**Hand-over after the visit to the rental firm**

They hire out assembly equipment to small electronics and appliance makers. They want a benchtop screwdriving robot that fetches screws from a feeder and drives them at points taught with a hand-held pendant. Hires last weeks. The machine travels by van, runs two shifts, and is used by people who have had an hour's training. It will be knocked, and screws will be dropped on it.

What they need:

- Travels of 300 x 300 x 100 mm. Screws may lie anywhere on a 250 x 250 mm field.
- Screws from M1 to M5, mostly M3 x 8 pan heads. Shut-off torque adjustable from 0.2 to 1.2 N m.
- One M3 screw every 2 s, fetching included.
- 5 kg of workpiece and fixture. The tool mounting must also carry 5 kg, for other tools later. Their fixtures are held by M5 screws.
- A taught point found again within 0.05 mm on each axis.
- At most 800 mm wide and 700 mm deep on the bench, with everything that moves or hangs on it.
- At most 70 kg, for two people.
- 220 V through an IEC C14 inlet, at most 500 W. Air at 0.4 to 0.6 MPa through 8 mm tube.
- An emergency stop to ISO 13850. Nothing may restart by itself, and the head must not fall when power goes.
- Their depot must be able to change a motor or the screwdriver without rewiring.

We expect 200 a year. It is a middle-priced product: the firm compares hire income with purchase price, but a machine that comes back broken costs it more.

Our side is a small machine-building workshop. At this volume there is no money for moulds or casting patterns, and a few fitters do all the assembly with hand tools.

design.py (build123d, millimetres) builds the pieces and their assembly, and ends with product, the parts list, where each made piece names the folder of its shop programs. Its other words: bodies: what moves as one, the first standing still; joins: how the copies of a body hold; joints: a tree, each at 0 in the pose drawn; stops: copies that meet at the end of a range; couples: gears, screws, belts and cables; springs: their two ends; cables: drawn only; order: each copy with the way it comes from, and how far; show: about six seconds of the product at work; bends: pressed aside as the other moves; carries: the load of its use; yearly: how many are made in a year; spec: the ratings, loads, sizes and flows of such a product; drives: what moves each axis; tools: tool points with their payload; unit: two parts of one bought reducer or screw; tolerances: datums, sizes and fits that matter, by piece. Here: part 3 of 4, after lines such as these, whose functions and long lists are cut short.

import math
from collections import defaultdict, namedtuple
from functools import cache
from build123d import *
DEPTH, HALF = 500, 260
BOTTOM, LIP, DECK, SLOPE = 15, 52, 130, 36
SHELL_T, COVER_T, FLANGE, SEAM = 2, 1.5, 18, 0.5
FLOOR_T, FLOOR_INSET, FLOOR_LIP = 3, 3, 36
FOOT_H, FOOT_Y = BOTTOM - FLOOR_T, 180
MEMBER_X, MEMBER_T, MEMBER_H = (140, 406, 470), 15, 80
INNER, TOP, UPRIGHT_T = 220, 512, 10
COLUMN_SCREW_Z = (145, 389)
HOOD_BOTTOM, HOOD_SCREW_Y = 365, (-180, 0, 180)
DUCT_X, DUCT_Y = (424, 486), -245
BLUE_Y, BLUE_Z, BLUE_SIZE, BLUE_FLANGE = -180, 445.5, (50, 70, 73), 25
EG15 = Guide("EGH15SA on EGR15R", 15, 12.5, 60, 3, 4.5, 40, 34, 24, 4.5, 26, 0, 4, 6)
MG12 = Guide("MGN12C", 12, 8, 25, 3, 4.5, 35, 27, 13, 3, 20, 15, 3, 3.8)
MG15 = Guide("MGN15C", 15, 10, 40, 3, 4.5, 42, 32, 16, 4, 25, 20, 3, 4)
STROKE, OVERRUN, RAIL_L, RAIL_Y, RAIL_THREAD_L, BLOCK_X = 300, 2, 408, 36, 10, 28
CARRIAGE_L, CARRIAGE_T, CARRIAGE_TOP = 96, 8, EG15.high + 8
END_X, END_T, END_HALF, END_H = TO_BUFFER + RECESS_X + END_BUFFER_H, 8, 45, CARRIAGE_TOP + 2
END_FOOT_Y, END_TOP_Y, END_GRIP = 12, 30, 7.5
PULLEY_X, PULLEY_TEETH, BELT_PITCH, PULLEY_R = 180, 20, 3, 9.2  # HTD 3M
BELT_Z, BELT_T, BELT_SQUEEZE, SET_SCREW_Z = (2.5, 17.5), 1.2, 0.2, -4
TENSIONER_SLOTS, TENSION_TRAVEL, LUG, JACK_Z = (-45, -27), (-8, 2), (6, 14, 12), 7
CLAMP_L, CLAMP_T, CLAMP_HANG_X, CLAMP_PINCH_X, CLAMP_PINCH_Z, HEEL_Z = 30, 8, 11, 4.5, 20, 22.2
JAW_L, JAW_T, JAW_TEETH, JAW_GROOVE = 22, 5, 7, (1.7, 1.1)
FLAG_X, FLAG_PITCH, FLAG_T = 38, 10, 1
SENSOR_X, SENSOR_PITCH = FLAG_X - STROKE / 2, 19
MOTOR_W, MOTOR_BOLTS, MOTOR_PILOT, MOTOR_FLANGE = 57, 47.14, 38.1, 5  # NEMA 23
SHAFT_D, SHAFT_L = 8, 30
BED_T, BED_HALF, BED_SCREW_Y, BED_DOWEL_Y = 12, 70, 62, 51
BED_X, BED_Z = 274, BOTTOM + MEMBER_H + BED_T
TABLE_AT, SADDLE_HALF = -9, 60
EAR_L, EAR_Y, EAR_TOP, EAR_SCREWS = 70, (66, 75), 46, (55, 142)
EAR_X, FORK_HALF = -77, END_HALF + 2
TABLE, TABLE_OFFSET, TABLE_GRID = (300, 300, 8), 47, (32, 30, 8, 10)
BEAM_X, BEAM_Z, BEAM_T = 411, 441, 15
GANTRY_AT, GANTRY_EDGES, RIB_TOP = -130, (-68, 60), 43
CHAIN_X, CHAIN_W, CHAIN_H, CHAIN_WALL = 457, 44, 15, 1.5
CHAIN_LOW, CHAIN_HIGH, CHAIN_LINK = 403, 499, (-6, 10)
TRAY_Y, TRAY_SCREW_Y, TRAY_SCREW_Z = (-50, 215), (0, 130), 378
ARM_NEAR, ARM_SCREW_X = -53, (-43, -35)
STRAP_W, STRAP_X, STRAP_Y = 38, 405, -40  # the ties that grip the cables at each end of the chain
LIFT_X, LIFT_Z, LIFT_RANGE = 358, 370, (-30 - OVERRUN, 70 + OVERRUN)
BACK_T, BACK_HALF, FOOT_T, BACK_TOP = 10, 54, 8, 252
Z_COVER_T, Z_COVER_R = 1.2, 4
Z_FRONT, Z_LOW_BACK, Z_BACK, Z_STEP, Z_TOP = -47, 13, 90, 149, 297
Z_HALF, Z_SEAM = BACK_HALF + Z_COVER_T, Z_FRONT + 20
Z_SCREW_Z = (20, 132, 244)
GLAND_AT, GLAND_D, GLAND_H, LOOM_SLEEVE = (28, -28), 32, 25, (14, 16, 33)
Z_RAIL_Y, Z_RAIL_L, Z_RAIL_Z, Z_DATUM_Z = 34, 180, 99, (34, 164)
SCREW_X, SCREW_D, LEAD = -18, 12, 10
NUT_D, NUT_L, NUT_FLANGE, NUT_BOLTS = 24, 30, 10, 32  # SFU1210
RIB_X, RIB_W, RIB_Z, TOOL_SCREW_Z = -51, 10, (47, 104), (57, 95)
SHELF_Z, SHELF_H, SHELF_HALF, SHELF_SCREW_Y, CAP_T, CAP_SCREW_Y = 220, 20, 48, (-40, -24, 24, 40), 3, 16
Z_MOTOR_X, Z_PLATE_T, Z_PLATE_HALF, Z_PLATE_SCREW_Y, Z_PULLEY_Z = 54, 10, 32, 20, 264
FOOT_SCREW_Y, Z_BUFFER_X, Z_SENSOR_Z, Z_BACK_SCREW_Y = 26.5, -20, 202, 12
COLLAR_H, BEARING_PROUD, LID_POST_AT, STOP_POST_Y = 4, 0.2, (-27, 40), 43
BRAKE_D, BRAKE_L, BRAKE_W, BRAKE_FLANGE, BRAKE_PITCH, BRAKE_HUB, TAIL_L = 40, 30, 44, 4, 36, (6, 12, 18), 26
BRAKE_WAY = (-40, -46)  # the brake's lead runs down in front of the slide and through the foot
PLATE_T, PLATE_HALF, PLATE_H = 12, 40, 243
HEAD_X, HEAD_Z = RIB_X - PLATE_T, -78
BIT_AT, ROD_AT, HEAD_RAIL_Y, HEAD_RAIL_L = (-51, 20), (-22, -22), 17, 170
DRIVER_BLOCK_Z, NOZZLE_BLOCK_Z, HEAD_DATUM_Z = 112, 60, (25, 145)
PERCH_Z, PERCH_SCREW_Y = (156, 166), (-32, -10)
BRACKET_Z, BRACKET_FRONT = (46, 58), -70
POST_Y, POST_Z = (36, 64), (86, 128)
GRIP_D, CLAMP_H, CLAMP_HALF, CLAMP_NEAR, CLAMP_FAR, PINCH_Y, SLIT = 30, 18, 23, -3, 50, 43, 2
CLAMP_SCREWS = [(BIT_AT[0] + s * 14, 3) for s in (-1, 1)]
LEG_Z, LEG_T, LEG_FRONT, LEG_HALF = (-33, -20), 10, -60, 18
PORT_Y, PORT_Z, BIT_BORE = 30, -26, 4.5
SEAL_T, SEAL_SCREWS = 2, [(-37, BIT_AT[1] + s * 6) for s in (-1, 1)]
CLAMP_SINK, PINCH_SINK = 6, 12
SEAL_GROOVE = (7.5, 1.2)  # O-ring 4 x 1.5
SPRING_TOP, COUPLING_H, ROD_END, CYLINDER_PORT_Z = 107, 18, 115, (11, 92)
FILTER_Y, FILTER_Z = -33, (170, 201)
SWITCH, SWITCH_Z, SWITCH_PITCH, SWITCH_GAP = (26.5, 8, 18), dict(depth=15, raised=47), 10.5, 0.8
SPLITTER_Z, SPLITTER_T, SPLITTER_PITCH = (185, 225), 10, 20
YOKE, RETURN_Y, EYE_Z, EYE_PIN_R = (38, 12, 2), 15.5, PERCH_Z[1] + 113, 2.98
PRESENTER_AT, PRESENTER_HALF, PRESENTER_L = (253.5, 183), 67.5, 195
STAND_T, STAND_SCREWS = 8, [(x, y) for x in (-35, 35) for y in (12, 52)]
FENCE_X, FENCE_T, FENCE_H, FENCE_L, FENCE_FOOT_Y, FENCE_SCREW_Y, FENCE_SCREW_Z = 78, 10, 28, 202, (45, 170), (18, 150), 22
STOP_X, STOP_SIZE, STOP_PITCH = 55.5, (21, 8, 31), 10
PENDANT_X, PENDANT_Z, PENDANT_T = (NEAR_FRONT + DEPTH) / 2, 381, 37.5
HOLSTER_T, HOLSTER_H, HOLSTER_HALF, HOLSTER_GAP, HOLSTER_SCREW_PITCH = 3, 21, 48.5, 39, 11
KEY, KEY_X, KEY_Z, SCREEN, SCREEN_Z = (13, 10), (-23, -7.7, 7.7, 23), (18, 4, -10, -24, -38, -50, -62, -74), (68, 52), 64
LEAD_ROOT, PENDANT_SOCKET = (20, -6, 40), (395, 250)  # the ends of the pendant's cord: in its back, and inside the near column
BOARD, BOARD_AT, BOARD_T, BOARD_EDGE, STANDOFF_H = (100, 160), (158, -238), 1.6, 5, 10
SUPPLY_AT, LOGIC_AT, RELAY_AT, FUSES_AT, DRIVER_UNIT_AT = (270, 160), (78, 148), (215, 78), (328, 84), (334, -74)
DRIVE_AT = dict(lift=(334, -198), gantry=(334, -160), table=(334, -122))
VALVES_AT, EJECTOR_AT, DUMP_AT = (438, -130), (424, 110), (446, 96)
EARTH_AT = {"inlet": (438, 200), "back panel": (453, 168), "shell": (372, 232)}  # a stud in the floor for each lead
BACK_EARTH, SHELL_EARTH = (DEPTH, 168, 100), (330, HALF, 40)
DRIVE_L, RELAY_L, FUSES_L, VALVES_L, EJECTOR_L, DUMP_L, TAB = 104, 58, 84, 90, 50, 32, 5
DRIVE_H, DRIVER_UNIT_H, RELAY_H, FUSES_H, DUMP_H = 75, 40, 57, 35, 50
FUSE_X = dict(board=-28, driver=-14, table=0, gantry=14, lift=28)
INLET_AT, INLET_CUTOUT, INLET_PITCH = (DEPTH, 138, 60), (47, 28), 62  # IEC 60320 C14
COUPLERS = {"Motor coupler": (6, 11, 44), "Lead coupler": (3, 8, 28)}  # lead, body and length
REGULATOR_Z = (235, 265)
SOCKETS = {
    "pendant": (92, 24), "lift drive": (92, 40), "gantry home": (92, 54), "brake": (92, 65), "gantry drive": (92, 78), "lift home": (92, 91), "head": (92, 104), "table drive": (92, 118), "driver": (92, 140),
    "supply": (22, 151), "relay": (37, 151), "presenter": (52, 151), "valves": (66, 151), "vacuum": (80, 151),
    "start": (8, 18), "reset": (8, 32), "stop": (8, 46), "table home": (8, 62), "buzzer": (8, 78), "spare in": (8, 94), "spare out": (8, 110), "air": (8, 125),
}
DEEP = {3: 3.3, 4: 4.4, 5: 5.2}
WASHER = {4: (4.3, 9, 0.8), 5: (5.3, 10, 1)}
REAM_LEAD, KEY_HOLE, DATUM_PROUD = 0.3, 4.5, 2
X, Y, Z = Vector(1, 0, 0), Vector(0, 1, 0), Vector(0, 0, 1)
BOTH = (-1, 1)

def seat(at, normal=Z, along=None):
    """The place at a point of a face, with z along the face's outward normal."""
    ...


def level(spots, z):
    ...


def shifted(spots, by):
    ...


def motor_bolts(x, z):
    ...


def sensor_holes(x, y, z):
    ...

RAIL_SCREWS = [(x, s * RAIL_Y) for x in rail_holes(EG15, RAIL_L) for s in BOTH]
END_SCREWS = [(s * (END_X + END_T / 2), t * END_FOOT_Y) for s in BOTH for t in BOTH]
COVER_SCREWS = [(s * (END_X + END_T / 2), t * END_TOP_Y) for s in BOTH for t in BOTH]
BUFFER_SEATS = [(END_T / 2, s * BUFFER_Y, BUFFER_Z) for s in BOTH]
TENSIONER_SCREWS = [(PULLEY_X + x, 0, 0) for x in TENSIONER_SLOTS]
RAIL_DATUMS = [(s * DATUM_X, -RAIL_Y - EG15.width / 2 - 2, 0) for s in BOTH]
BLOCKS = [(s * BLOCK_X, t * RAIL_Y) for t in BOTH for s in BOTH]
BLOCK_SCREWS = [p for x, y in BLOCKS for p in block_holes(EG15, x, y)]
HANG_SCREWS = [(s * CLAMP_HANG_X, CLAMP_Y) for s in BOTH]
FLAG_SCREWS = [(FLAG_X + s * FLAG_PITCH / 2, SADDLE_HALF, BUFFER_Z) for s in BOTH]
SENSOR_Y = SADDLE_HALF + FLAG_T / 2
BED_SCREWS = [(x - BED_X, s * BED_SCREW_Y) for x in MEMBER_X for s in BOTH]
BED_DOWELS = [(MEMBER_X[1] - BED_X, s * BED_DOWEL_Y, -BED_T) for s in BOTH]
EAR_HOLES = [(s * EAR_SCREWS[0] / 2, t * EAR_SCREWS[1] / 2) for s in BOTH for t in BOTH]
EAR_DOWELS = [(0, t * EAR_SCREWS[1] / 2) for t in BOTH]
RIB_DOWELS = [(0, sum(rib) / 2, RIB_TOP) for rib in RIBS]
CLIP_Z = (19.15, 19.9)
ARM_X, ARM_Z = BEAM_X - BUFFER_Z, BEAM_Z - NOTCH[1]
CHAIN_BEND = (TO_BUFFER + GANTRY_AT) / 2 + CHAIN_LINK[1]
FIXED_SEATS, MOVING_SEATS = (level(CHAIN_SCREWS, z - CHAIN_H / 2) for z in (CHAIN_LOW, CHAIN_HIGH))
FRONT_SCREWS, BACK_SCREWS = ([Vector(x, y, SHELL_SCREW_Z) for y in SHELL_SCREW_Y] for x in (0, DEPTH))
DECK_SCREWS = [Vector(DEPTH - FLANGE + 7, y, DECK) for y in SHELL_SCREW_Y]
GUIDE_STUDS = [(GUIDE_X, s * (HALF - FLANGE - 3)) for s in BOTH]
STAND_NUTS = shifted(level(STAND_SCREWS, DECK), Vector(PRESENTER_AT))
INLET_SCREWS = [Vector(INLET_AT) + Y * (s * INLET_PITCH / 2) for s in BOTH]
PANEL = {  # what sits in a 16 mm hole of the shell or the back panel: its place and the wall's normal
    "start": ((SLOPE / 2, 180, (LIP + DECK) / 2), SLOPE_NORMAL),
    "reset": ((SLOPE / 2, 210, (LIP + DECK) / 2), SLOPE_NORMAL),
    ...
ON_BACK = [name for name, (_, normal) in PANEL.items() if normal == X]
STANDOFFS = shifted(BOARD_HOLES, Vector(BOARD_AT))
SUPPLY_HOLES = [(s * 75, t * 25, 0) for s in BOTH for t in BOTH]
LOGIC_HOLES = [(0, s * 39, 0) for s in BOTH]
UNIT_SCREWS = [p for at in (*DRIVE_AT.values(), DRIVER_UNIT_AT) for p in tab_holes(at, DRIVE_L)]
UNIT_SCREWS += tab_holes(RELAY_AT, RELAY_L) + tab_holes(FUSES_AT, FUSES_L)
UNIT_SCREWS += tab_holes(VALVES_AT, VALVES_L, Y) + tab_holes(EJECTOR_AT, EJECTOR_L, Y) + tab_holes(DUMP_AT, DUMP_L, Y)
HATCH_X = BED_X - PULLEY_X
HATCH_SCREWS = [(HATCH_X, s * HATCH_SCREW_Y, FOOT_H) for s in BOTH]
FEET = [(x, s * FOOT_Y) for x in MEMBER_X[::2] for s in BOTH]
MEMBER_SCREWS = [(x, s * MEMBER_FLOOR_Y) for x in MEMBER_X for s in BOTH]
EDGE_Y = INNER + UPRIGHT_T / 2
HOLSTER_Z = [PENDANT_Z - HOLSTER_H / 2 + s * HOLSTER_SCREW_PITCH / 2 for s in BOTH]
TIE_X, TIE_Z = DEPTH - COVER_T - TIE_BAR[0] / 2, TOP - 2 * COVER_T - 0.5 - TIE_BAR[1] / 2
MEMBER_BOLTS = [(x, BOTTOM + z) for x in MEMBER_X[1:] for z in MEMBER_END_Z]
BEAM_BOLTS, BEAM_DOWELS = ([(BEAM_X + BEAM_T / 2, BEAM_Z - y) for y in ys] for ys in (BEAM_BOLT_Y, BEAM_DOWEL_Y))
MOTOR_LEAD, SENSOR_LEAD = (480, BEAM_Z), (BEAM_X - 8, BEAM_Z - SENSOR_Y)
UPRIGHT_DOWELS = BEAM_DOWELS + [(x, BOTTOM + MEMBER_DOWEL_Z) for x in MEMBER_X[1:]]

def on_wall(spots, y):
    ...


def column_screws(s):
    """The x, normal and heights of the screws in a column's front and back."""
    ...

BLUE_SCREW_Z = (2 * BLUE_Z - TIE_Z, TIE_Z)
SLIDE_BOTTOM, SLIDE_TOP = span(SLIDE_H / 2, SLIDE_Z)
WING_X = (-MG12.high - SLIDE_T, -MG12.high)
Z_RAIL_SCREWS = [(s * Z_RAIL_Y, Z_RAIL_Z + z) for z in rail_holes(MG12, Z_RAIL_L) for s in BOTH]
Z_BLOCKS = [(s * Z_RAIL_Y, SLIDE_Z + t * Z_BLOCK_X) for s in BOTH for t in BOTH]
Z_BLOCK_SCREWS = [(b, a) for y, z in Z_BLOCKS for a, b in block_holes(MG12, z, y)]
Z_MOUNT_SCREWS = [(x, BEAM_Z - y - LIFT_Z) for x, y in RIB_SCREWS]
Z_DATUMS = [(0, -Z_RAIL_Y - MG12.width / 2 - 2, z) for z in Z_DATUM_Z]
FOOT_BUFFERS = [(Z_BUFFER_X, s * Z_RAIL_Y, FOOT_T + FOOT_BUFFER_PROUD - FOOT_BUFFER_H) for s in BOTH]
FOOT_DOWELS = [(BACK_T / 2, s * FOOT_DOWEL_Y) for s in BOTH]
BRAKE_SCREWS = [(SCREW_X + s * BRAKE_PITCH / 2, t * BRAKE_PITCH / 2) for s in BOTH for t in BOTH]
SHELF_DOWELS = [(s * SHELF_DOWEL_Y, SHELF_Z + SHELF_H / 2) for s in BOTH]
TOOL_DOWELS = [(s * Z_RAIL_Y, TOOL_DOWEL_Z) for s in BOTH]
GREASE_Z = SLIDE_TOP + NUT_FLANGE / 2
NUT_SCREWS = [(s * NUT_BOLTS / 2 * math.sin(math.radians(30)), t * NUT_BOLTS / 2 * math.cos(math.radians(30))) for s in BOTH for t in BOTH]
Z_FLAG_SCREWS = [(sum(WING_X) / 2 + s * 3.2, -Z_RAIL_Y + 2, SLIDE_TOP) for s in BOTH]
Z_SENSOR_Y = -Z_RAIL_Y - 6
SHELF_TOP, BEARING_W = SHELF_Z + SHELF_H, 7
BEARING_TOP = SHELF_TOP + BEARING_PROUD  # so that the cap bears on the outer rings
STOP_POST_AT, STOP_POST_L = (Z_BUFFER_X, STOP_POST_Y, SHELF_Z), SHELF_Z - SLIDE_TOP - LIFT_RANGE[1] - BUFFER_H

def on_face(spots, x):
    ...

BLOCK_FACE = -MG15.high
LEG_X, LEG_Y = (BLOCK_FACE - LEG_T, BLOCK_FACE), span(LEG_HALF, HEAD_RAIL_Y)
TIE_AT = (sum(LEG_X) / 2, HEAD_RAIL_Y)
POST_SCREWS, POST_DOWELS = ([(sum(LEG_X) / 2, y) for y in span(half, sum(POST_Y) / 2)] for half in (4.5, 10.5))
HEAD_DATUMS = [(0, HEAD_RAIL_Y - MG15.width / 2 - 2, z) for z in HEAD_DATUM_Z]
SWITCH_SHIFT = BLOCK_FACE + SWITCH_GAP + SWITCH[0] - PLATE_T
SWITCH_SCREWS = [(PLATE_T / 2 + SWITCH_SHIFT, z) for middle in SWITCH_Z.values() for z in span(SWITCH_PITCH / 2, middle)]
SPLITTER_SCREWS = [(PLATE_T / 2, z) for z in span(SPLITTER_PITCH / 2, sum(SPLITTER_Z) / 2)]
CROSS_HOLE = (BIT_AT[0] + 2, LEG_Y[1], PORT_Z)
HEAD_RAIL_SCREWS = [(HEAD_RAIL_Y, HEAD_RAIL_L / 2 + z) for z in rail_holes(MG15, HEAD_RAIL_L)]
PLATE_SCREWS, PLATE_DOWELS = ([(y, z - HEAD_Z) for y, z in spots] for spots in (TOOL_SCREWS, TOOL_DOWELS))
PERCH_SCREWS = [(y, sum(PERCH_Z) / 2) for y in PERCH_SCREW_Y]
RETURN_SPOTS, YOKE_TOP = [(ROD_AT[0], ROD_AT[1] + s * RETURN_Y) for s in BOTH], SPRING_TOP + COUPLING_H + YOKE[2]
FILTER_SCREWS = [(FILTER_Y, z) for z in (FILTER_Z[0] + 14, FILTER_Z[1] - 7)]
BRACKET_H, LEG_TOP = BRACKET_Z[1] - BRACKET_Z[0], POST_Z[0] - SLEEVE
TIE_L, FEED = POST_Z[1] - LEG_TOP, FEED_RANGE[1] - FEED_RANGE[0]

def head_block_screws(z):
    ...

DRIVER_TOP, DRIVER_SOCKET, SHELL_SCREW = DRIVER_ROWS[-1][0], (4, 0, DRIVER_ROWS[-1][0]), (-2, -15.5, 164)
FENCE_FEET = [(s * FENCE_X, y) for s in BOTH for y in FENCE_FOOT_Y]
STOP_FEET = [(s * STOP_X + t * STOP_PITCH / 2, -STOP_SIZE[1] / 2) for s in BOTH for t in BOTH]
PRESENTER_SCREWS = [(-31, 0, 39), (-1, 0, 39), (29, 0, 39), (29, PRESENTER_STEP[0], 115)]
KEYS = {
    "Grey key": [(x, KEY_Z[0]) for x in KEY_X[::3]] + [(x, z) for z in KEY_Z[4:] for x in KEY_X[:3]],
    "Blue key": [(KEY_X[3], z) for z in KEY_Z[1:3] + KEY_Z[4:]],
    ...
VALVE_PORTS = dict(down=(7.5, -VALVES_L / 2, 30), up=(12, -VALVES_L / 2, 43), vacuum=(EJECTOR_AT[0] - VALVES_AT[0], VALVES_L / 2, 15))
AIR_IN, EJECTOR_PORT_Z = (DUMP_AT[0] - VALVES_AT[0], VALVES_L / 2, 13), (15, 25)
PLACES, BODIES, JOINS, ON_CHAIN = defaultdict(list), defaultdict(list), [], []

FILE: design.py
class Bench:
    """Notes where each copy goes, on which body, and from which side it comes."""

    def __init__(self, body="frame", frame=Location(), steps=None):
        self.body, self.frame, self.steps = body, frame, [] if steps is None else steps

    def on(self, body=None, frame=Location()):
        return Bench(body or self.body, self.frame * frame, self.steps)

    def aside(self):
        return Bench(self.body, self.frame)

    def point(self, p):
        return [round(v, 3) for v in (self.frame * Pos(Vector(p))).position]

    def way(self, direction):
        return [round(v, 4) for v in (self.frame * Pos(direction)).position - self.frame.position]

    def lay(self, name, *places):
        first = len(PLACES[name]) + 1
        PLACES[name] += [self.frame * place for place in places or [Location()]]
        names = [f"{name}-{k}" for k in range(first, len(PLACES[name]) + 1)]
        BODIES[self.body] += names
        return names

    def step(self, names, way=Z, travel=150, **words):
        self.steps.append({"put": names, "from": self.way(way), "travel": travel, **words})
        return names

    def put(self, name, *places, way=Z, travel=150, into=None, join="press"):
        names = self.step(self.lay(name, *places), way, travel)
        JOINS.extend([copy, other, join] for copy, other in zip(names, into * len(names) if into and len(into) == 1 else into or []))
        return names

    def screw(self, d, length, spots, normal, kind="Cap"):
        return self.put(f"{kind} screw M{d}x{length}", *[seat(p, normal) for p in spots], way=normal, travel=length + 12)

    def washers(self, d, spots):
        """Lays washers on an upper face, and gives the places of their screws."""
        self.put(f"Washer M{d}", *[Pos(p) for p in spots], travel=12)
        return shifted(spots, Z * WASHER[d][2])

    def dowels(self, d, length, spots, normal, into, proud=0):
        return self.put(f"Dowel {d}x{length}", *[seat(Vector(p) + normal * (proud - length), normal) for p in spots], way=normal, travel=length + 6, into=into)

    def set_screws(self, pulley, shaft):
        """One on the shaft's flat, and one at a right angle to it."""
        for way, tip in ((X, shaft / 2 - 0.5), (Y, shaft / 2)):
            self.put("Set screw", seat(Vector(pulley) + way * (tip + 5) + Z * SET_SCREW_Z, way), way=way, travel=12)

    def tie(self, place, sheet):
        names = self.lay("Chain tie", place)
        self.steps.append({"put": names, "in_place": "tied"})
        JOINS.append([*names, *sheet, "tie"])

    def take(self, name, group, way=Z, travel=150, path=None):
        self.steps.append({"group": name, "steps": group.steps})
        self.steps.append({"put": ["@" + name], **({"path": path} if path else {"from": self.way(way), "travel": travel})})


def fit_motor(bench, motor, rotor_body, face, pulley):
    """A stepper with its pulley, ready to go through the pilot hole."""
    unit = bench.aside()
    turning = unit.on(rotor_body)
    unit.step(unit.lay(motor, Pos(face)) + turning.lay(motor + " rotor", Pos(face)))
    turning.put("Motor pulley", Pos(pulley), travel=40)
    turning.set_screws(pulley, SHAFT_D)
    bench.take(motor.lower(), unit, -Z, 60)
    bench.screw(4, 12, motor_bolts(face[0], face[2] - MOTOR_FLANGE), -Z)


def build_belt_axis(bench, name, plate, thickness, motor, at):
    moving, idler = bench.on(name, Pos(at, 0, 0)), Pos(PULLEY_X, 0, 0)
    bench.dowels(4, 8, RAIL_DATUMS, Z, bench.put(plate), DATUM_PROUD)
    for s in BOTH:
        rail = bench.lay("Axis rail", Pos(0, s * RAIL_Y, 0))
        bench.step(rail, travel=40)
    bench.screw(EG15.rail_screw, 16, level(RAIL_SCREWS, EG15.height - EG15.sink), Z)
    moving.put("Axis block", *[Pos(x, y, 0) for x, y in BLOCKS if x < 0], way=-X, travel=250)
    moving.put("Axis block", *[Pos(x, y, 0) for x, y in BLOCKS if x > 0], way=X, travel=400)
    ends = [bench.on(frame=Pos(s * (END_X + END_T / 2), 0, 0) * Rot(0, 0, 90 + 90 * s)) for s in BOTH]
    for end in ends:
        end.put("End block", travel=50)
    bench.screw(4, 16, level(END_SCREWS, -END_GRIP), -Z)
    fit_motor(bench, motor, name + " pulley", (-PULLEY_X, 0, -thickness), (-PULLEY_X, 0, 0))

    unit, wheel = bench.aside(), bench.aside().on(name + " idler", idler)
    pulley = wheel.put("Idler")
    for z, way in ((1, -Z), (14, Z)):
        if way == Z:
            wheel.on("frame").put("Idler spacer", Pos(0, 0, 6), travel=20)
        outer = wheel.lay("Idler bearing outer", Pos(0, 0, z))
        wheel.step(outer + unit.lay("Idler bearing inner", idler * Pos(0, 0, z)), way, 20)
        JOINS.append([*outer, *pulley, "press"])
    block = unit.put("Tensioner", idler)
    axle = unit.put("Idler axle", idler, travel=20, into=block)
    unit.take(name + " idler", wheel, Z, 30)
    unit.put("E-clip", idler * Pos(0, 0, CLIP_Z[0] + 0.02), way=-X, travel=15, into=axle, join="snap")
    bench.take(name + " tensioner", unit, Z, 40)
    bench.screw(4, 12, bench.washers(4, TENSIONER_SCREWS), Z)
    bench.steps.append({"put": bench.lay("Long belt"), "in_place": "wound"})
    bench.screw(4, 20, [(END_X + END_T, 0, JACK_Z)], X)
    for end in ends:
        end.put("End buffer", *[seat(p, X) for p in BUFFER_SEATS], way=X, travel=15)
    moving.put("Belt clamp", travel=40)
    moving.put("Belt jaw", travel=40)
    moving.screw(3, 12, [(s * CLAMP_PINCH_X, PULLEY_R - JAW_T, CLAMP_PINCH_Z) for s in BOTH], -Y)

    bench.put("Home sensor", Pos(SENSOR_X, SENSOR_Y, 0), travel=40)
    bench.screw(3, 8, sensor_holes(SENSOR_X, SENSOR_Y, 3), Z)


def fit_carriage(bench, piece, dowels):
    unit = bench.aside()
    unit.dowels(5, 12, dowels, Z, unit.put(piece), 6)
    unit.put("Flag", Pos(FLAG_X, SADDLE_HALF, 0), way=Y, travel=20)
    unit.screw(3, 5, shifted(FLAG_SCREWS, Y * FLAG_T), Y, "Button")
    bench.take(piece.lower(), unit, Z, 60)
    bench.screw(4, 8, level(BLOCK_SCREWS, CARRIAGE_TOP - DEEP[4]), Z)
    bench.screw(4, 12, level(HANG_SCREWS, CARRIAGE_TOP - DEEP[4]), Z)


def fit_earth(bench, sheet, at, normal, thickness):
    """A stud clinched into a sheet from outside; the coat is masked under its washer."""
    inside = seat(Vector(at) - normal * thickness, -normal)
    bench.put("Earth stud", seat(at, -normal), way=normal, travel=20, into=sheet)
    bench.put("Toothed washer", inside, way=-normal, travel=15)
    bench.put("Earth nut", inside * Pos(0, 0, 0.8), way=-normal, travel=15)


def fit_upright(bench, s, side):
    unit, face = bench.aside(), s * (INNER + UPRIGHT_T)
    unit.dowels(5, 16, on_wall(UPRIGHT_DOWELS, face), s * Y, unit.put(side + " upright"))
    bench.take(side.lower() + " upright", unit, s * Y, 60)
    bench.screw(6, 25, on_wall(MEMBER_BOLTS, face), s * Y)


def build_floor(bench):
    floor = bench.put("Floor")
    bench.put("Standoff", *[Pos(p + Z * FOOT_H) for p in STANDOFFS], way=-Z, travel=20, into=floor)
    bench.put("Guide stud", *[Pos(*p, FOOT_H) for p in GUIDE_STUDS], way=-Z, travel=20, into=floor)
    for spots, inward in ((FRONT_SCREWS, X), (BACK_SCREWS, -X)):
        bench.put("Clinch nut M4", *[seat(p + inward * (SHELL_T + FLOOR_T), inward) for p in spots], way=inward, travel=10, into=floor)
    for at in EARTH_AT.values():
        fit_earth(bench, floor, (*at, FOOT_H), -Z, FLOOR_T)
    members = bench.put("Cross member", *[Pos(x, 0, BOTTOM) for x in MEMBER_X])
    bench.dowels(5, 12, shifted(BED_DOWELS, TABLE_AXIS.position), Z, members[1:2], 6)
    fit_upright(bench, -1, "Near")
    bench.screw(5, 12, level(MEMBER_SCREWS, FOOT_H), -Z)
    bench.put("Foot", *[seat(p, -Z) for p in level(FEET, FOOT_H)], way=-Z, travel=30)
    bench.put("Supply", Pos(*SUPPLY_AT, BOTTOM))
    bench.screw(4, 6, shifted(SUPPLY_HOLES, Vector(*SUPPLY_AT, FOOT_H)), -Z, "Button")
    bench.put("Logic supply", Pos(*LOGIC_AT, BOTTOM))
    bench.screw(3, 6, shifted(LOGIC_HOLES, Vector(*LOGIC_AT, FOOT_H)), -Z, "Button")
    bench.put("Stepper drive", *[Pos(*at, BOTTOM) for at in DRIVE_AT.values()])
    for name, at in (("Driver unit", DRIVER_UNIT_AT), ("Stop relay", RELAY_AT), ("Fuse block", FUSES_AT), ("Valve island", VALVES_AT), ("Ejector", EJECTOR_AT), ("Dump valve", DUMP_AT)):
        bench.put(name, Pos(*at, BOTTOM))
    bench.screw(3, 6, shifted(UNIT_SCREWS, Z * (BOTTOM + 3)), Z, "Button")
    bench.put("Controller board", Pos(*BOARD_AT, FOOT_H + STANDOFF_H))
    bench.screw(3, 6, shifted(STANDOFFS, Z * (FOOT_H + STANDOFF_H + BOARD_T)), Z, "Button")


def fit_panel_parts(bench, names):
    pieces = {"start": "Start button", "reset": "Reset button", "stop": "Stop button", "buzzer": "Buzzer", "air": "Air union"}
    for name in names:
        at, normal = PANEL[name]
        bench.put(pieces.get(name, "Round socket"), seat(at, normal), way=normal, travel=40)
        bench.put("Panel nut", seat(Vector(at) - normal * SHELL_T, -normal), way=-normal, travel=30)


def close_base(bench):
    bench.put("Hatch", Pos(HATCH_X, 0, FOOT_H), way=-Z, travel=20)
    bench.screw(3, 5, shifted(HATCH_SCREWS, Z * -COVER_T), -Z, "Button")
    back, shell = bench.aside(), bench.aside()
    panel = back.put("Back panel")
    back.put("Clinch nut M4", *[seat(p - X * SHELL_T, -X) for p in INLET_SCREWS], way=-X, travel=10, into=panel)
    back.put("Clinch nut M4", *[seat(p - Z * 2 * SHELL_T, -Z) for p in DECK_SCREWS], way=-Z, travel=10, into=panel)
    fit_earth(back, panel, BACK_EARTH, X, SHELL_T)
    fit_panel_parts(back, ON_BACK)
    back.put("Mains inlet", seat(INLET_AT, X, Y), way=X, travel=70)
    back.screw(4, 8, shifted(INLET_SCREWS, X * 3), X, "Button")
    bench.take("back panel", back, X, 70)
    bench.screw(4, 8, BACK_SCREWS, X, "Button")

    deck = shell.put("Deck")
    shell.put("Clinch nut M5", *[seat(p - Z * SHELL_T, -Z) for p in STAND_NUTS], way=-Z, travel=10, into=deck)
    shell.put("Near side", way=-Y, travel=40, into=deck, join="weld")  # TIG, ground flush
    fit_earth(shell, shell.put("Far side", way=Y, travel=40, into=deck, join="weld"), SHELL_EARTH, Y, SHELL_T)
    fit_panel_parts(shell, [name for name in PANEL if name not in ON_BACK])
    bench.take("shell", shell, -X, DEPTH + 10)
    bench.screw(4, 8, FRONT_SCREWS, -X, "Button")
    bench.screw(4, 8, DECK_SCREWS, Z, "Button")

def build_columns(bench):
    """The beam slides sideways onto the near upright's dowels; the far upright closes the frame."""
    beam = bench.aside().on(frame=GANTRY_AXIS)
    build_belt_axis(beam, "gantry", "Beam", BEAM_T, "Gantry motor", GANTRY_AT)
    fit_carriage(beam.on("gantry", Pos(GANTRY_AT, 0, 0)), "Carriage", RIB_DOWELS)
    loose = Bench(steps=beam.steps)
    arm = loose.on("gantry", Pos(0, GANTRY_AT, 0))
    clinched = arm.aside()
    sheet = clinched.put("Chain arm")
    nuts = clinched.put("Clinch nut M3", *[seat(p, -Z) for p in shifted(MOVING_SEATS, Z * -COVER_T)], way=-Z, travel=10, into=sheet)
    arm.take("chain arm", clinched, Z, 30)
    arm.screw(3, 6, [(ARM_X, y, ARM_Z + COVER_T) for y in ARM_SCREW_X], Z, "Button")
    tray = loose.put("Chain tray", way=X, travel=80)
    loose.screw(4, 8, [(BEAM_X + BEAM_T + COVER_T, y, TRAY_SCREW_Z) for y in TRAY_SCREW_Y], X, "Button")
    loose.step(loose.lay("Drag chain") + (end := arm.lay("Chain end")), X, 80)
    loose.put("Nut M3", *[Pos(p) for p in shifted(FIXED_SEATS, Z * CHAIN_WALL)], way=-Y, travel=15)
    loose.screw(3, 6, shifted(FIXED_SEATS, Z * -COVER_T), -Z, "Button")
    ON_CHAIN.extend(end + sheet + nuts + arm.screw(3, 5, shifted(MOVING_SEATS, Z * CHAIN_WALL), Z, "Button"))
    loose.tie(Pos(CHAIN_X, STRAP_Y, CHAIN_LOW - CHAIN_H / 2 - COVER_T), tray)
    arm.tie(Pos(STRAP_X, ARM_NEAR + STRAP_W / 2, ARM_Z) * Rot(0, 0, 90), sheet)
    beam.put("Beam strip", travel=40)
    beam.screw(4, 8, level(COVER_SCREWS, END_H + COVER_T), Z, "Button")
    bench.take("beam", beam, path=[[0, 12, 0], [0, 0, 200]])
    for s in BOTH:
        face = s * (INNER + UPRIGHT_T)
        if s > 0:
            fit_upright(bench, s, "Far")
        bench.screw(8, 25, on_wall(BEAM_BOLTS, face), s * Y)
        if s < 0:
            bench.put("Tie bar", Pos(TIE_X, 0, TIE_Z), way=Y, travel=20)
        bench.screw(6, 25, [(TIE_X, face, TIE_Z)], s * Y)
    bench.put("Pendant socket", PENDANT_SEAT, way=Y, travel=40)
    bench.put("Panel nut", seat(PENDANT_SEAT.position - Y * UPRIGHT_T, -Y), way=-Y, travel=30)


def build_lift(bench):
    moving, turning, shaft = bench.on("lift"), bench.on("lift screw"), Pos(SCREW_X, 0, 0)
    back = bench.put("Back plate")
    bench.dowels(4, 8, Z_DATUMS, -X, back, DATUM_PROUD)
    bench.put("Lift rail", *[seat((0, s * Z_RAIL_Y, Z_RAIL_Z), -X, Z) for s in BOTH], way=-X, travel=30)
    bench.screw(3, 10, on_face(Z_RAIL_SCREWS, MG12.sink - MG12.height), -X)
    for upper in (0, 1):
        moving.put("Lift block", *[seat((0, y, z), -X, Z) for y, z in Z_BLOCKS[upper::2]], travel=200)
    moving.dowels(4, 16, on_face(TOOL_DOWELS, RIB_X), -X, moving.put("Slide", way=-X, travel=60), 8)
    moving.screw(3, 16, on_face(Z_BLOCK_SCREWS, WING_X[0]), -X)
    moving.put("Lift flag", travel=30)
    moving.screw(3, 6, shifted(Z_FLAG_SCREWS, Z * FLAG_T), Z, "Button")
    bench.put("Home sensor", seat((0, Z_SENSOR_Y, Z_SENSOR_Z), -X, Z), way=-X, travel=40)
    bench.screw(3, 8, [(-3, Z_SENSOR_Y, Z_SENSOR_Z + s * SENSOR_PITCH / 2) for s in BOTH], -X)

    foot = bench.aside()
    foot.dowels(4, 16, level(FOOT_DOWELS, 0), -Z, foot.put("Lift foot"))
    foot.put("Foot buffer", *[Pos(p) for p in FOOT_BUFFERS], travel=15)
    bench.take("lift foot", foot, -Z, 30)
    bench.screw(4, 12, [(BACK_T / 2, s * FOOT_SCREW_Y, DEEP[4]) for s in BOTH], -Z)
    unit = bench.aside()
    screw = unit.on("lift screw").lay("Ball screw", shaft)
    unit.step(screw + unit.on("lift").lay("Ball nut", shaft * Pos(0, 0, SLIDE_TOP)))
    unit.on("lift").put("Grease nipple", seat((SCREW_X, 20, GREASE_Z), Y), way=Y, travel=15)
    inner = unit.on("lift screw").lay("Tail bearing inner", shaft * Pos(0, 0, 3))
    unit.step(inner + unit.lay("Tail bearing outer", shaft * Pos(0, 0, 3)), -Z, 20)
    JOINS.append([*inner, *screw, "press"])
    bench.take("ball screw", unit, Z, 260)

    shelf = bench.aside()
    shelf.put("Bearing shelf")
    shelf.put("Stop post", seat(STOP_POST_AT, -Z), way=-Z, travel=20)
    shelf.put("Buffer", seat(Vector(STOP_POST_AT) - Z * STOP_POST_L, -Z), way=-Z, travel=15)
    bench.take("bearing shelf", shelf, Z, 110)
    bench.dowels(4, 16, on_face(SHELF_DOWELS, BACK_T), X, back)
    bench.screw(5, 20, [(BACK_T, y, SHELF_Z + SHELF_H / 2) for y in SHELF_SCREW_Y], X)
    for k in (2, 1):
        place = shaft * Pos(0, 0, BEARING_TOP - k * BEARING_W)
        bench.step(bench.lay("Thrust bearing outer", place) + turning.lay("Thrust bearing inner", place), travel=70)
    bench.put("Bearing cap", shaft * Pos(0, 0, BEARING_TOP), travel=60)
    bench.screw(4, 10, [(SCREW_X, s * CAP_SCREW_Y, BEARING_TOP + CAP_T) for s in BOTH], Z)
    turning.put("Collar", shaft * Pos(0, 0, BEARING_TOP), travel=60)
    turning.put("Screw lock nut", shaft * Pos(0, 0, BEARING_TOP + COLLAR_H), travel=60)
    moving.screw(4, 20, shifted(level(NUT_SCREWS, SLIDE_TOP + NUT_FLANGE), X * SCREW_X), Z)  # once its screw stands in both bearings, the nut has found its place
    turning.put("Screw pulley", shaft * Pos(0, 0, Z_PULLEY_Z), travel=40)
    turning.set_screws((SCREW_X, 0, Z_PULLEY_Z), 6)
    hub = Vector(SCREW_X, 0, -BRAKE_FLANGE - 2 - BRAKE_HUB[2])
    turning.put("Brake hub", Pos(hub), way=-Z, travel=40)
    for way, tip in ((X, 2.5), (Y, 2.98)):  # one on the flat, and one at a right angle to it
        turning.put("Hub screw", seat(hub + way * (tip + 3) + Z * (BRAKE_HUB[2] / 2), way), way=way, travel=12)
    bench.put("Lift brake", shaft, way=-Z, travel=40)
    bench.screw(3, 10, level(BRAKE_SCREWS, -BRAKE_FLANGE), -Z)

    drive = bench.aside()
    drive.put("Motor plate")
    fit_motor(drive, "Lift motor", "lift pulley", (Z_MOTOR_X, 0, BACK_TOP), (Z_MOTOR_X, 0, Z_PULLEY_Z))
    bench.take("lift drive", drive, X, 60)
    bench.screw(5, 20, bench.washers(5, [(BACK_T / 2, s * Z_PLATE_SCREW_Y, BACK_TOP + Z_PLATE_T) for s in BOTH]), Z)
    bench.put("Lid post", Pos(*bench.washers(4, [(*LID_POST_AT, SHELF_TOP)])), travel=20)
    bench.steps.append({"put": bench.lay("Short belt", Pos((SCREW_X + Z_MOTOR_X) / 2, 0, Z_PULLEY_Z)), "in_place": "wound"})  # slips over the screw's pulley, which has no flanges


def cover_lift(bench):
    cover, lid, gland = bench.aside(), bench.aside(), Pos(*GLAND_AT, Z_TOP)
    shell = cover.put("Z cover")
    side = cover.put("Z side", way=Y, travel=20, into=shell, join="weld")  # TIG, ground flush
    cover.put("Grommet", seat((SCREW_X, Z_HALF, GREASE_Z), Y), way=Y, travel=15, into=side)
    bench.take("Z cover", cover, -X, 160)
    for s in BOTH:
        bench.screw(4, 8, [(BACK_T / 2, s * Z_HALF, z) for z in Z_SCREW_Z], s * Y, "Button")
    lid.put("Z lid")
    body = lid.put("Gland", gland, travel=30)
    lid.put("Gland nut", gland * Pos(0, 0, -Z_COVER_T - 6), way=-Z, travel=20)
    lid.put("Loom sleeve", gland * Pos(0, 0, GLAND_H - 12), travel=30, into=body)
    bench.take("Z lid", lid, X, 150)
    bench.screw(4, 8, [(*LID_POST_AT, Z_TOP)], Z, "Button")
    bench.screw(4, 8, [(Z_BACK, s * Z_BACK_SCREW_Y, BACK_TOP + Z_PLATE_T / 2) for s in BOTH], X, "Button")


def build_head(bench):
    rod, bit = Pos(*ROD_AT, 0), Pos(*BIT_AT, 0)
    feed, floating, sleeve, spindle = (bench.on(body) for body in ("feed", "float", "sleeve", "spindle"))
    plate = bench.aside()
    plate.dowels(4, 8, HEAD_DATUMS, -X, plate.put("Head plate"), DATUM_PROUD)
    plate.put("Head rail", seat((0, HEAD_RAIL_Y, HEAD_RAIL_L / 2), -X, Z), way=-X, travel=30)
    plate.screw(3, 12, on_face(HEAD_RAIL_SCREWS, MG15.sink - MG15.height), -X)
    plate.put("Cylinder shelf", way=-X, travel=30)
    plate.screw(4, 16, on_face(PERCH_SCREWS, PLATE_T - DEEP[4]), X)
    plate.put("Proximity switch", *[Pos(SWITCH_SHIFT, PLATE_HALF, z) for z in SWITCH_Z.values()], way=Y, travel=20)
    plate.screw(3, 16, on_wall(SWITCH_SCREWS, PLATE_HALF + SWITCH[1]), Y)
    plate.put("Sensor splitter", way=Y, travel=20)
    plate.screw(3, 16, on_wall(SPLITTER_SCREWS, PLATE_HALF + SPLITTER_T), Y)
    bench.take("head plate", plate, -X, 60)
    bench.screw(4, 16, on_face(PLATE_SCREWS, DEEP[4]), -X)
    bench.put("Vacuum filter", way=-X, travel=30)
    bench.screw(3, 12, on_face(FILTER_SCREWS, -7), -X)
    unit = bench.aside()
    body = unit.lay("Cylinder", rod * Pos(0, 0, PERCH_Z[1]))
    unit.step(body + feed.lay("Piston rod", rod * Pos(0, 0, PERCH_Z[1])))
    unit.put("Eye pin", rod * seat((0, 0, EYE_Z), -Y), way=-Y, travel=45, into=body)
    bench.take("cylinder", unit, Z, 120)
    bench.put("Flow control", *[seat((ROD_AT[0] - 10, ROD_AT[1], PERCH_Z[1] + z), -X, Z) for z in CYLINDER_PORT_Z], way=-X, travel=20)
    feed.put("Rod nut", rod * Pos(0, 0, YOKE_TOP), way=-Z, travel=30)
    feed.put("Spring yoke", rod * Pos(0, 0, SPRING_TOP + COUPLING_H), way=-Z, travel=30)
    feed.put("Push rod", rod, way=-Z, travel=30)
    for spot, way in zip(RETURN_SPOTS, (-Y, Y)):
        feed.put("Return spring", Pos(*spot, YOKE_TOP), way=way, travel=20)
    floating.put("Head block", seat((0, HEAD_RAIL_Y, DRIVER_BLOCK_Z), -X, Z), way=-Z, travel=150)
    floating.put("Driver post", way=-X, travel=40)
    floating.screw(3, 10, on_face(head_block_screws(DRIVER_BLOCK_Z), LEG_X[0] + DEEP[3]), -X)
    sleeve.put("Head block", seat((0, HEAD_RAIL_Y, NOZZLE_BLOCK_Z), -X, Z), way=-Z, travel=90)
    sleeve.put("Sleeve spring", Pos(*TIE_AT, LEG_TOP), way=-Z, travel=30)

    angle = sleeve.aside()
    angle.put("Nozzle angle")
    angle.put("Bit seal", bit * Pos(0, 0, LEG_Z[1] - SEAL_GROOVE[1] / 2), travel=15)
    angle.put("Seal plate", travel=15)
    angle.screw(3, 6, level(SEAL_SCREWS, LEG_Z[1] + SEAL_T), Z)
    angle.put("Port plug", seat(CROSS_HOLE, Y), way=Y, travel=10)  # with thread sealant
    angle.put("Vacuum elbow", seat((BLOCK_FACE, PORT_Y, PORT_Z), X, Z), way=X, travel=15)
    sleeve.take("nozzle angle", angle, -Z, 90)
    sleeve.screw(3, 10, on_face(head_block_screws(NOZZLE_BLOCK_Z), LEG_X[0] + DEEP[3]), -X)
    sleeve.put("Tie screw", Pos(*TIE_AT, POST_Z[1]), travel=TIE_L + 10)

    feed.put("Float spring", rod * Pos(0, 0, BRACKET_Z[1]), way=-Z, travel=70)
    bracket = floating.aside()
    body = bracket.put("Driver bracket")
    bracket.put("Bush", seat((*ROD_AT, BRACKET_Z[1]), -Z), way=-Z, travel=20, into=body)
    bracket.dowels(3, 10, level(POST_DOWELS, BRACKET_Z[1]), Z, body, 5)
    floating.take("driver bracket", bracket, path=[[0, 0, -14], [-80, 0, 0]])
    floating.screw(4, 20, level(POST_SCREWS, BRACKET_Z[0]), -Z)
    feed.put("Rod washer", rod * Pos(0, 0, BRACKET_Z[0] - 1), way=-Z, travel=20)
    feed.screw(4, 8, [(*ROD_AT, BRACKET_Z[0] - 1)], -Z, "Button")
    clamp = floating.put("Driver clamp", way=-X, travel=60)
    floating.screw(4, 20, level(CLAMP_SCREWS, BRACKET_Z[1] + CLAMP_H - CLAMP_SINK), Z)
    driver = [copy for name in ("Driver", "Driver nose", "Driver lever") for copy in floating.lay(name, bit)] + floating.lay("Driver screw", bit * seat(SHELL_SCREW, -Y))
    floating.step(driver + spindle.lay("Chuck", bit), travel=120)
    JOINS.append([driver[0], *clamp, "clamp"])
    floating.put("Driver boot", bit * Pos(DRIVER_SOCKET), travel=20)
    floating.screw(4, 25, [(BIT_AT[0] - CLAMP_HALF + PINCH_SINK, PINCH_Y, BRACKET_Z[1] + CLAMP_H / 2)], -X)
    spindle.put("Bit", bit, way=-Z, travel=55, into=["Chuck-1"], join="clamp")
    nozzle = sleeve.aside()
    nozzle.put("Nozzle", bit)
    nozzle.put("Nozzle nut", bit * Pos(0, 0, LEG_Z[0] - 4), travel=15)
    sleeve.take("nozzle", nozzle, -Z, 45)


def close_up(bench):
    hood = bench.aside()
    hood.put("Clinch nut M4", seat((DEPTH - COVER_T, BLUE_Y, BLUE_SCREW_Z[0]), -X), way=-X, travel=10, into=hood.put("Hood"))
    bench.take("hood", hood, X, 170)
    bench.screw(4, 8, [(BEAM_X + BEAM_T / 2, y, HOOD_BOTTOM) for y in HOOD_SCREW_Y], -Z, "Button")
    bench.screw(4, 8, [(DEPTH, y, TIE_Z) for y in HOOD_SCREW_Y[1:]], X, "Button")
    bench.put("Motor cover", Pos(DEPTH, BLUE_Y, BLUE_Z), way=X, travel=70)
    bench.screw(4, 8, [(DEPTH + COVER_T, BLUE_Y, z) for z in BLUE_SCREW_Z], X, "Button")
    for s, side in ((-1, "Near"), (1, "Far")):
        cover, faces = bench.aside(), column_screws(s)
        shell = cover.put(side + " cover")
        cover.put(side + " cap", Pos((faces[0][0] + DEPTH) / 2, s * INNER, TOP) * Rot(0, 0, 90 - 90 * s), travel=20, into=shell, join="weld")  # TIG, ground flush
        bench.take(side.lower() + " column cover", cover, s * Y, 70)
        for x, normal, _ in faces:
            bench.screw(4, 8, [(x, s * EDGE_Y, z) for z in COLUMN_SCREW_Z], normal, "Button")
    for (x, normal, _), turn in zip(column_screws(-1), (0, 180)):
        bench.put("Holster", Pos(PENDANT_X, -HALF, PENDANT_Z - HOLSTER_H / 2) * Rot(0, turn, 0), way=normal, travel=60)
        bench.screw(4, 12, [Vector(x, -EDGE_Y, z) + normal * HOLSTER_T for z in HOLSTER_Z], normal, "Button")
    bench.put("Regulator", Pos(DEPTH, EDGE_Y, sum(REGULATOR_Z) / 2), way=X, travel=60)
    bench.screw(4, 10, [(DEPTH + 2, EDGE_Y, z) for z in REGULATOR_Z], X, "Button")


def fit_presenter(bench):
    stand = bench.aside()
    stand.put("Stand")
    stand.put("Fence", *[Pos(s * FENCE_X, 0, 0) for s in BOTH], travel=40)
    stand.screw(4, 12, level(FENCE_FEET, DEEP[4] - STAND_T), -Z)
    stand.put("Front stop", *[Pos(s * STOP_X, -STOP_SIZE[1] / 2, 0) for s in BOTH], travel=40)
    stand.screw(3, 10, level(STOP_FEET, DEEP[3] - STAND_T), -Z)
    bench.take("stand", stand, Z, 60)
    bench.screw(5, 8, level(STAND_SCREWS, -DEEP[5]), Z)
    for s in BOTH:  # four screws set the presenter between the fences, and their nuts lock them
        bench.screw(4, 35, [(s * (PRESENTER_HALF + 35), y, FENCE_SCREW_Z) for y in FENCE_SCREW_Y], s * X)
        bench.put("Nut M4", *[seat((s * (FENCE_X - FENCE_T / 2), y, FENCE_SCREW_Z), -s * X) for y in FENCE_SCREW_Y], way=-s * X, travel=12)
    unit = bench.lay("Presenter") + bench.lay("Presenter side", *[Pos(s * (PRESENTER_HALF - 1), 0, 0) for s in BOTH]) + bench.lay("Presenter lid") + bench.lay("Escapement")
    bench.step(unit + bench.lay("Presenter screw", *[seat(p, -Y) for p in PRESENTER_SCREWS]), Y, 260)


def couple_lead(bench, name, run):
    """Lays a coupler in the middle of a straight run, and gives the corners of the lead to it and of the tail from it."""
    start, end = map(Vector, run)
    middle, reach = (start + end) / 2, (end - start).normalized() * (COUPLERS[name][2] / 2 - 3)
    bench.put(name, seat(middle, reach), way=-Y, travel=30)
    return [start, middle - reach], [middle + reach, end]


def hang_pendant(bench):
    unit = bench.lay("Pendant") + bench.lay("Pendant handle") + bench.lay("Pendant screen") + bench.lay("Enter key", Pos(0, 0, KEY_Z[0]))
    bench.step(unit + [copy for name, spots in KEYS.items() for copy in bench.lay(name, *[Pos(x, 0, z) for x, z in spots])], travel=260)


TABLE_AXIS, GANTRY_AXIS = Pos(BED_X, 0, BED_Z), seat((BEAM_X, 0, BEAM_Z), -X, Y)
PENDANT_SEAT = seat(*on_wall([PENDANT_SOCKET], -INNER), Y, -Z)
line = Bench()
table_axis, gantry_axis = line.on(frame=TABLE_AXIS), line.on(frame=GANTRY_AXIS)
saddle = table_axis.on("table", Pos(TABLE_AT, 0, 0))
ears = saddle.on(frame=Pos(EAR_X, 0, EAR_TOP))
lift = line.on("gantry", Pos(LIFT_X, GANTRY_AT, LIFT_Z))
head = lift.on("lift", Pos(HEAD_X, 0, HEAD_Z))
presenter = line.on(frame=Pos(*PRESENTER_AT, DECK + STAND_T))

build_floor(line)
build_belt_axis(bed := table_axis.aside(), "table", "Bed", BED_T, "Table motor", TABLE_AT)
table_axis.take("bed", bed, Z, 200)
table_axis.screw(5, 20, level(BED_SCREWS, 0), Z)
fit_carriage(saddle, "Saddle", shifted(level(EAR_DOWELS, EAR_TOP), X * EAR_X))
table_axis.put("Table cover", travel=60)
table_axis.screw(4, 8, level(COVER_SCREWS, END_H + COVER_T), Z, "Button")
ears.put("Table", Pos(TABLE_OFFSET, 0, 0), travel=60)
ears.screw(5, 12, level(EAR_HOLES, TABLE[2] - DEEP[5]), Z)
build_columns(line)
build_lift(z_unit := lift.aside())
lift.take("Z unit", z_unit, -X, 160)
lift.screw(5, 16, on_face(Z_MOUNT_SCREWS, DEEP[5]), -X)
# The motors, the brake and the lift's sensor unplug
TABLE_LEAD, TABLE_TAIL = couple_lead(line, "Motor coupler", [(x, -95, 118) for x in (270, HATCH_X)])
GANTRY_LEAD, GANTRY_TAIL = couple_lead(line, "Motor coupler", [(MOTOR_LEAD[0], -251, z) for z in (113, BEAM_Z)])
BRAKE_LEAD, BRAKE_TAIL = couple_lead(lift, "Lead coupler", [(12.5, -50.5, 268), (*BRAKE_WAY, 268)])
HOME_LEAD, HOME_TAIL = couple_lead(lift, "Lead coupler", [(13, -47, 282), (-40, -49, 282)])
LIFT_LEAD, LIFT_TAIL = couple_lead(lift, "Motor coupler", [(18, -48.4, 165), (68, -48, 232)])
close_up(line)
cover_lift(lift)
build_head(head)
close_base(line)
fit_presenter(presenter)
line.put("Round plug", seat(*PANEL["presenter"]), way=Y, travel=30)
line.put("Socket cap", seat(*PANEL["spare in"]), seat(*PANEL["spare out"]), way=X, travel=20)
line.put("Pendant plug", PENDANT_SEAT, way=Y, travel=30)
hang_pendant(pendant := line.on("pendant", Pos(PENDANT_X, -HALF, PENDANT_Z)))


# ======================================================================== cables and hoses
def laid(d, corners, body="frame"):
    """Points and directions along straight runs whose corners are rounded to 3.5 diameters."""
    points = [Vector(p) for p in corners]
    ways = [(b - a).normalized() for a, b in zip(points, points[1:])]
    marks = [(points[0], ways[0])]
    for p, before, after in zip(points[1:], ways, ways[1:]):
        cut = 3.5 * d * math.tan(math.radians(before.get_angle(after)) / 2)
        marks += [(p - before * cut, before), (p + after * cut, after)]
    marks.append((points[-1], ways[-1]))
    marks = [m for k, m in enumerate(marks) if k == 0 or (m[0] - marks[k - 1][0]).length > 1]
    return [mark(body, p, way) for p, way in marks]


def mark(body, p, way):
    return [body, [round(v, 2) for v in Vector(p)], [round(v, 3) for v in Vector(way).normalized()]]


def cable(d, finish, *runs):
    return {"d": d, "finish": finish, "through": [m for run in runs for m in run]}


def over(p, z):
    return (Vector(p).X, Vector(p).Y, z)


def rising(p, z):
    return [p, over(p, z)]


def arch(d, finish, start, z, end, *via):
    """From one terminal up to the height z, by way of some corners, and down to another."""
    return cable(d, finish, laid(d, [start, over(start, z), *[(x, y, z) for x, y in via], over(end, z), end]))


def socket(name):
    return Vector(*BOARD_AT, FOOT_H + STANDOFF_H + BOARD_T) + SOCKETS[name]


def terminal(at, x, height):
    return Vector(*at, BOTTOM + height) + X * x


def to_board(name, z, *corners, d=3):
    return cable(d, SIGNAL, laid(d, [*corners, over(socket(name), z), socket(name)]))


def beside_board(name, x, z):
    """The last corner of a lead that comes along the board's front row of sockets."""
    return x, socket(name).Y + 20, z


def behind(name, depth):
    return Vector(PANEL[name][0]) - PANEL[name][1] * depth


def to_duct(start, z, lane):
    """From a terminal, over the cross members and through the near upright."""
    return [start, over(start, z), (lane, start.Y, z), (lane, DUCT_Y, z)]


def through_chain(name, corners):
    """Up the near column, round the drag chain and over the carriage, to where the way turns up into the Z cover."""
    d, lane, track = LANES[name]
    r, middle = (CHAIN_HIGH - CHAIN_LOW) / 2, (CHAIN_HIGH + CHAIN_LOW) / 2
    tray = CHAIN_LOW - CHAIN_H / 2 + d / 2
    fixed = laid(d, [*corners, (lane, DUCT_Y, tray), (lane, STRAP_Y + 6, tray), (lane, CHAIN_LINK[0] - 4, CHAIN_LOW), (lane, CHAIN_BEND, CHAIN_LOW)])
    loop = [mark("frame", (lane, CHAIN_BEND + r * math.sin(a), middle - r * math.cos(a)), (0, math.cos(a), math.sin(a))) for a in (math.pi * k / 4 for k in (1, 2, 3, 4))]
    y, lying = GANTRY_AT + track, ARM_Z + COVER_T + d / 2 + STACKED.get(name, 0)
    return fixed + loop, [(lane, GANTRY_AT + CHAIN_LINK[1], CHAIN_HIGH), (lane, y, CHAIN_HIGH + 1), (BEAM_X + 8, y, lying), (RISER_X + STACKED.get(name, 0), y, ARM_Z + COVER_T + 3 + STACKED.get(name, 0))]


def to_lift(name, finish, corners, onward, *runs):
    fixed, moving = through_chain(name, corners)
    d, inside = LANES[name][0], [lift.point(p) for p in onward]
    return cable(d, finish, fixed, laid(6, moving + inside[:1], "gantry")[:-1], laid(d, moving[-1:] + inside, "gantry")[1:], *runs)  # thin leads bend with the thick ones


def in_lift(d, finish, corners):
    return cable(d, finish, laid(d, [lift.point(p) for p in corners], "gantry"))


def loom(name):
    """The arch from the gland to the head: the driver's cable, or what lies on it at an angle."""
    marks, angle, r = [], math.radians(IN_LOOM.get(name, 0)), 3 + LANES[name][0] / 2 if name in IN_LOOM else 0
    for body, p, way in LOOM:
        out = Y.cross(Vector(way)).normalized()
        marks.append(mark(body, Vector(p) + out * (r * math.cos(angle) - 2) + Y * (r * math.sin(angle)), way))
    return marks


def riser(name):
    """Up behind the back plate, beside the lift motor, to the gland."""
    x, track, start = RISER_X - LIFT_X + STACKED.get(name, 0), LANES[name][2], Vector(loom(name)[0][1]) - lift.frame.position
    return [(x, track, 185), (start.X - 8, start.Y - 13, 225), (start.X, start.Y - 13, 262), over(start, Z_TOP - 8), over(start, Z_TOP + 22)]


def to_head(name, finish, corners, *marks):
    return to_lift(name, finish, corners, riser(name), loom(name), marks)


def on_head(body, p, way):
    return mark(body, head.point(p), way)


POWER, SIGNAL, EARTH, HOSE, AIR = "black rubber", "grey plastic", "green plastic", "white plastic", "blue plastic"
LANES = {  # d, x in the chain, y on the carriage
    "vacuum": (4, 440, -24.5), "down": (4, 445.5, -28.5), "up": (4, 450, -32.5), "lift home": (3, 454, -36), "head": (3, 457.5, -37.5),
    "brake": (3, 461, -39), "driver": (6, 466, -43.5), "lift motor": (6, 472.5, -49.5),
}
RISER_X, STACKED = 376, {"head": 2.6}  # on the carriage, the head's lead lies on its neighbours
IN_LOOM = dict(down=-50, up=0, vacuum=50, head=93)
GLAND_X, GLAND_Y = LIFT_X + GLAND_AT[0], GANTRY_AT + GLAND_AT[1]
LOOM = [
    ("gantry", (GLAND_X, GLAND_Y, 713), (0, 0, 1)), ("gantry", (376, -156, 746), (-0.55, 0.05, 0.83)), ("gantry", (356, -153, 760), (-0.95, 0.1, 0.3)), ("gantry", (299, -145, 749), (-0.89, 0.1, -0.45)),
    ("lift", (230, -133, 699), (-0.62, 0.1, -0.78)), ("lift", (217, -127, 645), (0.2, 0.05, -0.98)),
]
line.steps.append({"put": [copy for body, p, way in LOOM[2:] for copy in line.on(body).lay("Cable tie", seat(p, way, Y.cross(Vector(way))))], "in_place": "tied"})
VALVE_PORT = {name: Vector(*VALVES_AT, BOTTOM) + (x, y - math.copysign(6, y), z) for name, (x, y, z) in {**VALVE_PORTS, "air": AIR_IN}.items()}
EJECTOR_IN, EJECTOR_OUT = (Vector(*EJECTOR_AT, BOTTOM) + (0, 6 - EJECTOR_L / 2, z) for z in EJECTOR_PORT_Z)
DUMP_IN, DUMP_COIL, DUMP_OUT = (Vector(*DUMP_AT, BOTTOM) + p for p in ((0, -6, DUMP_H - 8), (0, 10, DUMP_H), (0, 8 - DUMP_L / 2, AIR_IN[2])))
CYLINDER_PORT = [(ROD_AT[0] - 19, ROD_AT[1], PERCH_Z[1] + z + 7) for z in CYLINDER_PORT_Z]
SUPPLY_OUT, SUPPLY_IN, SUPPLY_LOOP = (Vector(*SUPPLY_AT, BOTTOM + 18) + (100, y, 0) for y in (-35, 8, 22))
LOGIC_IN, LOGIC_OUT, LOGIC_DIRECT = (Vector(*LOGIC_AT, BOTTOM + 18) + (x, -72, 0) for x in (-25, 15, 37))
INLET_BACK, EARTH_TOP = Vector(INLET_AT) - X * 50, {name: Vector(*at, FOOT_H + 12) for name, at in EARTH_AT.items()}
RELAY = {name: terminal(RELAY_AT, x, RELAY_H) for name, x in (("24 V", -21), ("coil", -8), ("48 V", 6), ("out", 20))}
FUSE = {name: terminal(FUSES_AT, x, FUSES_H) for name, x in {**FUSE_X, "in": -37, "board in": -21}.items()}
CORD_ROOT, CORD_PLUG = Vector(pendant.point(LEAD_ROOT)), (PENDANT_SEAT * Pos(22, 0, 21)).position
FILTER_OUT, ELBOW = (-5, FILTER_Y + 3, FILTER_Z[0] + 5), (BLOCK_FACE + 9, PORT_Y, PORT_Z + 7)
SPLITTER_Y = PLATE_HALF + SPLITTER_T / 2

# Mains, 220 V: switched inlet with a slow 4 A fuse -> Supply (48 V, 7.3 A) and Logic supply (24 V, 6.5 A). The earth core also goes to a stud in the floor; back panel and shell have their own leads.
# 48 V, 6 A at most: Supply -> two poles of the Stop relay in series -> Fuse block (3 A each) -> three Stepper drives, which draw 2 A each at most.
# 24 V, 3 A: Logic supply -> third pole of the Stop relay -> Fuse block (4 A) -> Driver unit.
# 24 V, 2 A: Logic supply -> a lead of its own, past the Stop relay -> Fuse block (3 A) -> Controller board, which makes 5 V, 0.5 A for its processor and the home sensors.
# Ahead of the fuses the cores are 1 mm2 (10 A), behind them 0.5 mm2 (6 A).
# Stop circuit: 24 V -> Stop button -> Reset button beside the relay's fourth pole, which holds it -> the relay's coil, the lift brake, both valves and the Dump valve.
# So a stop cuts motors and driver, closes the brake and vents the cylinder, and all stay off until Reset. The relay's mirror contact must have closed before the board lets it pull in again.
# Table and lift motors (3 A a phase) and gantry motor (set to 1.6 A, which its belt bears at a stall): each from its Stepper drive, which takes step, direction and enable from the board. The steppers have no encoders.
# Board outputs: Stop relay (0.15 A), lift brake (0.3 A), both valves (0.12 A each), driver start, Buzzer, spare.
# Board inputs: three Home sensors, two Proximity switches (head raised, screw at depth) by the Sensor splitter, pressure switch on the Dump valve, vacuum switch on the Ejector,
# screw ready, torque reached, start, stop, reset, mirror contact, spare. Table and gantry run only with air on and the head raised.
# Presenter: 24 V and its signal by the Round socket on the far side.
# Pendant: 24 V and RS-485 by a coiled cord, 2 m drawn out, which hangs behind the near column from the Pendant socket; its coils are not drawn
# The shell's four signal leads unplug at the board; the spare length that lets it slide forward is not drawn
# Air, 0.4 to 0.6 MPa: Regulator -> Air union -> Dump valve -> Valve island -> both Cylinder ports; -> Ejector -> Vacuum filter -> Nozzle.
CABLES = [
    cable(7, POWER, laid(7, [INLET_BACK, (420, INLET_BACK.Y + 12, INLET_BACK.Z), over(SUPPLY_IN, INLET_BACK.Z), SUPPLY_IN])),
    arch(6, POWER, SUPPLY_LOOP, 56, LOGIC_IN, (160, 150)),
    cable(3, EARTH, laid(3, [INLET_BACK + (0, 12, -8), (EARTH_TOP["inlet"].X, INLET_BACK.Y + 12, 52), *rising(EARTH_TOP["inlet"], 52)[::-1]])),
    cable(3, EARTH, laid(3, [*rising(EARTH_TOP["back panel"], BACK_EARTH[2]), Vector(BACK_EARTH) - X * 12])),
    cable(3, EARTH, laid(3, [*rising(EARTH_TOP["shell"], 63), (170, 232, 63), (170, 232, SHELL_EARTH[2]), (SHELL_EARTH[0], 232, SHELL_EARTH[2]), Vector(SHELL_EARTH) - Y * 12])),
    arch(6, POWER, SUPPLY_OUT, 110, RELAY["48 V"]),
    arch(6, POWER, LOGIC_OUT, 104, RELAY["24 V"], (150, 96)),
    arch(6, POWER, LOGIC_DIRECT, 118, FUSE["board in"]),
    arch(7, POWER, RELAY["out"], 98, FUSE["in"]),
    arch(4, SIGNAL, RELAY["coil"], 88, socket("relay")),
    arch(4, POWER, FUSE["board"], 82, socket("supply"), (FUSE["board"].X, 30)),
    arch(5, POWER, FUSE["driver"], 76, terminal(DRIVER_UNIT_AT, FUSE["driver"].X - DRIVER_UNIT_AT[0], DRIVER_UNIT_H)),
    *[cable(4, POWER, laid(4, [start, over(start, 86), (start.X, -86 - k, 86), (start.X, -98 - k, 106 + 4 * k), over(end, 106 + 4 * k), end]))
      for k, name in enumerate(("table", "gantry", "lift")) for start, end in [(FUSE[name], terminal(DRIVE_AT[name], FUSE[name].X - DRIVE_AT[name][0], DRIVE_H))]],
    *[arch(4, SIGNAL, socket(name + " drive"), 106, terminal(at, -38, DRIVE_H)) for name, at in DRIVE_AT.items()],

    arch(4, SIGNAL, socket("driver"), 70, terminal(DRIVER_UNIT_AT, -38, DRIVER_UNIT_H)),
    to_board("valves", 77, *rising((VALVES_AT[0] + 10, -101, BOTTOM + 45), 77), (265, -101, 77)),
    to_board("vacuum", 66, *rising(over(EJECTOR_AT, BOTTOM + 36), 66), (274, EJECTOR_AT[1], 66), (274, -40, 66)),
    to_board("air", 76, *rising(DUMP_COIL, 76), (252, DUMP_COIL.Y, 76), (252, 10, 76), (174, -40, 76), beside_board("air", 174, 76)),
    to_board("presenter", 70, behind("presenter", 10), (300, 150, 70), (263, 120, 70), (263, -15, 70), d=4),
    *[to_board(name, z, behind(name, 10), behind(name, 110), over(behind(name, 140), z), over(behind(name, DEPTH - 174), z), beside_board(name, 174, z))
      for name, z in (("spare out", 50), ("spare in", 54), ("buzzer", 58))],
    *[to_board(name, z, behind(name, 25), behind(name, 48), (110, y, z), (156, y, z), beside_board(name, 156, z)) for name, y, z in (("start", 155, 75), ("reset", 165, 71))],
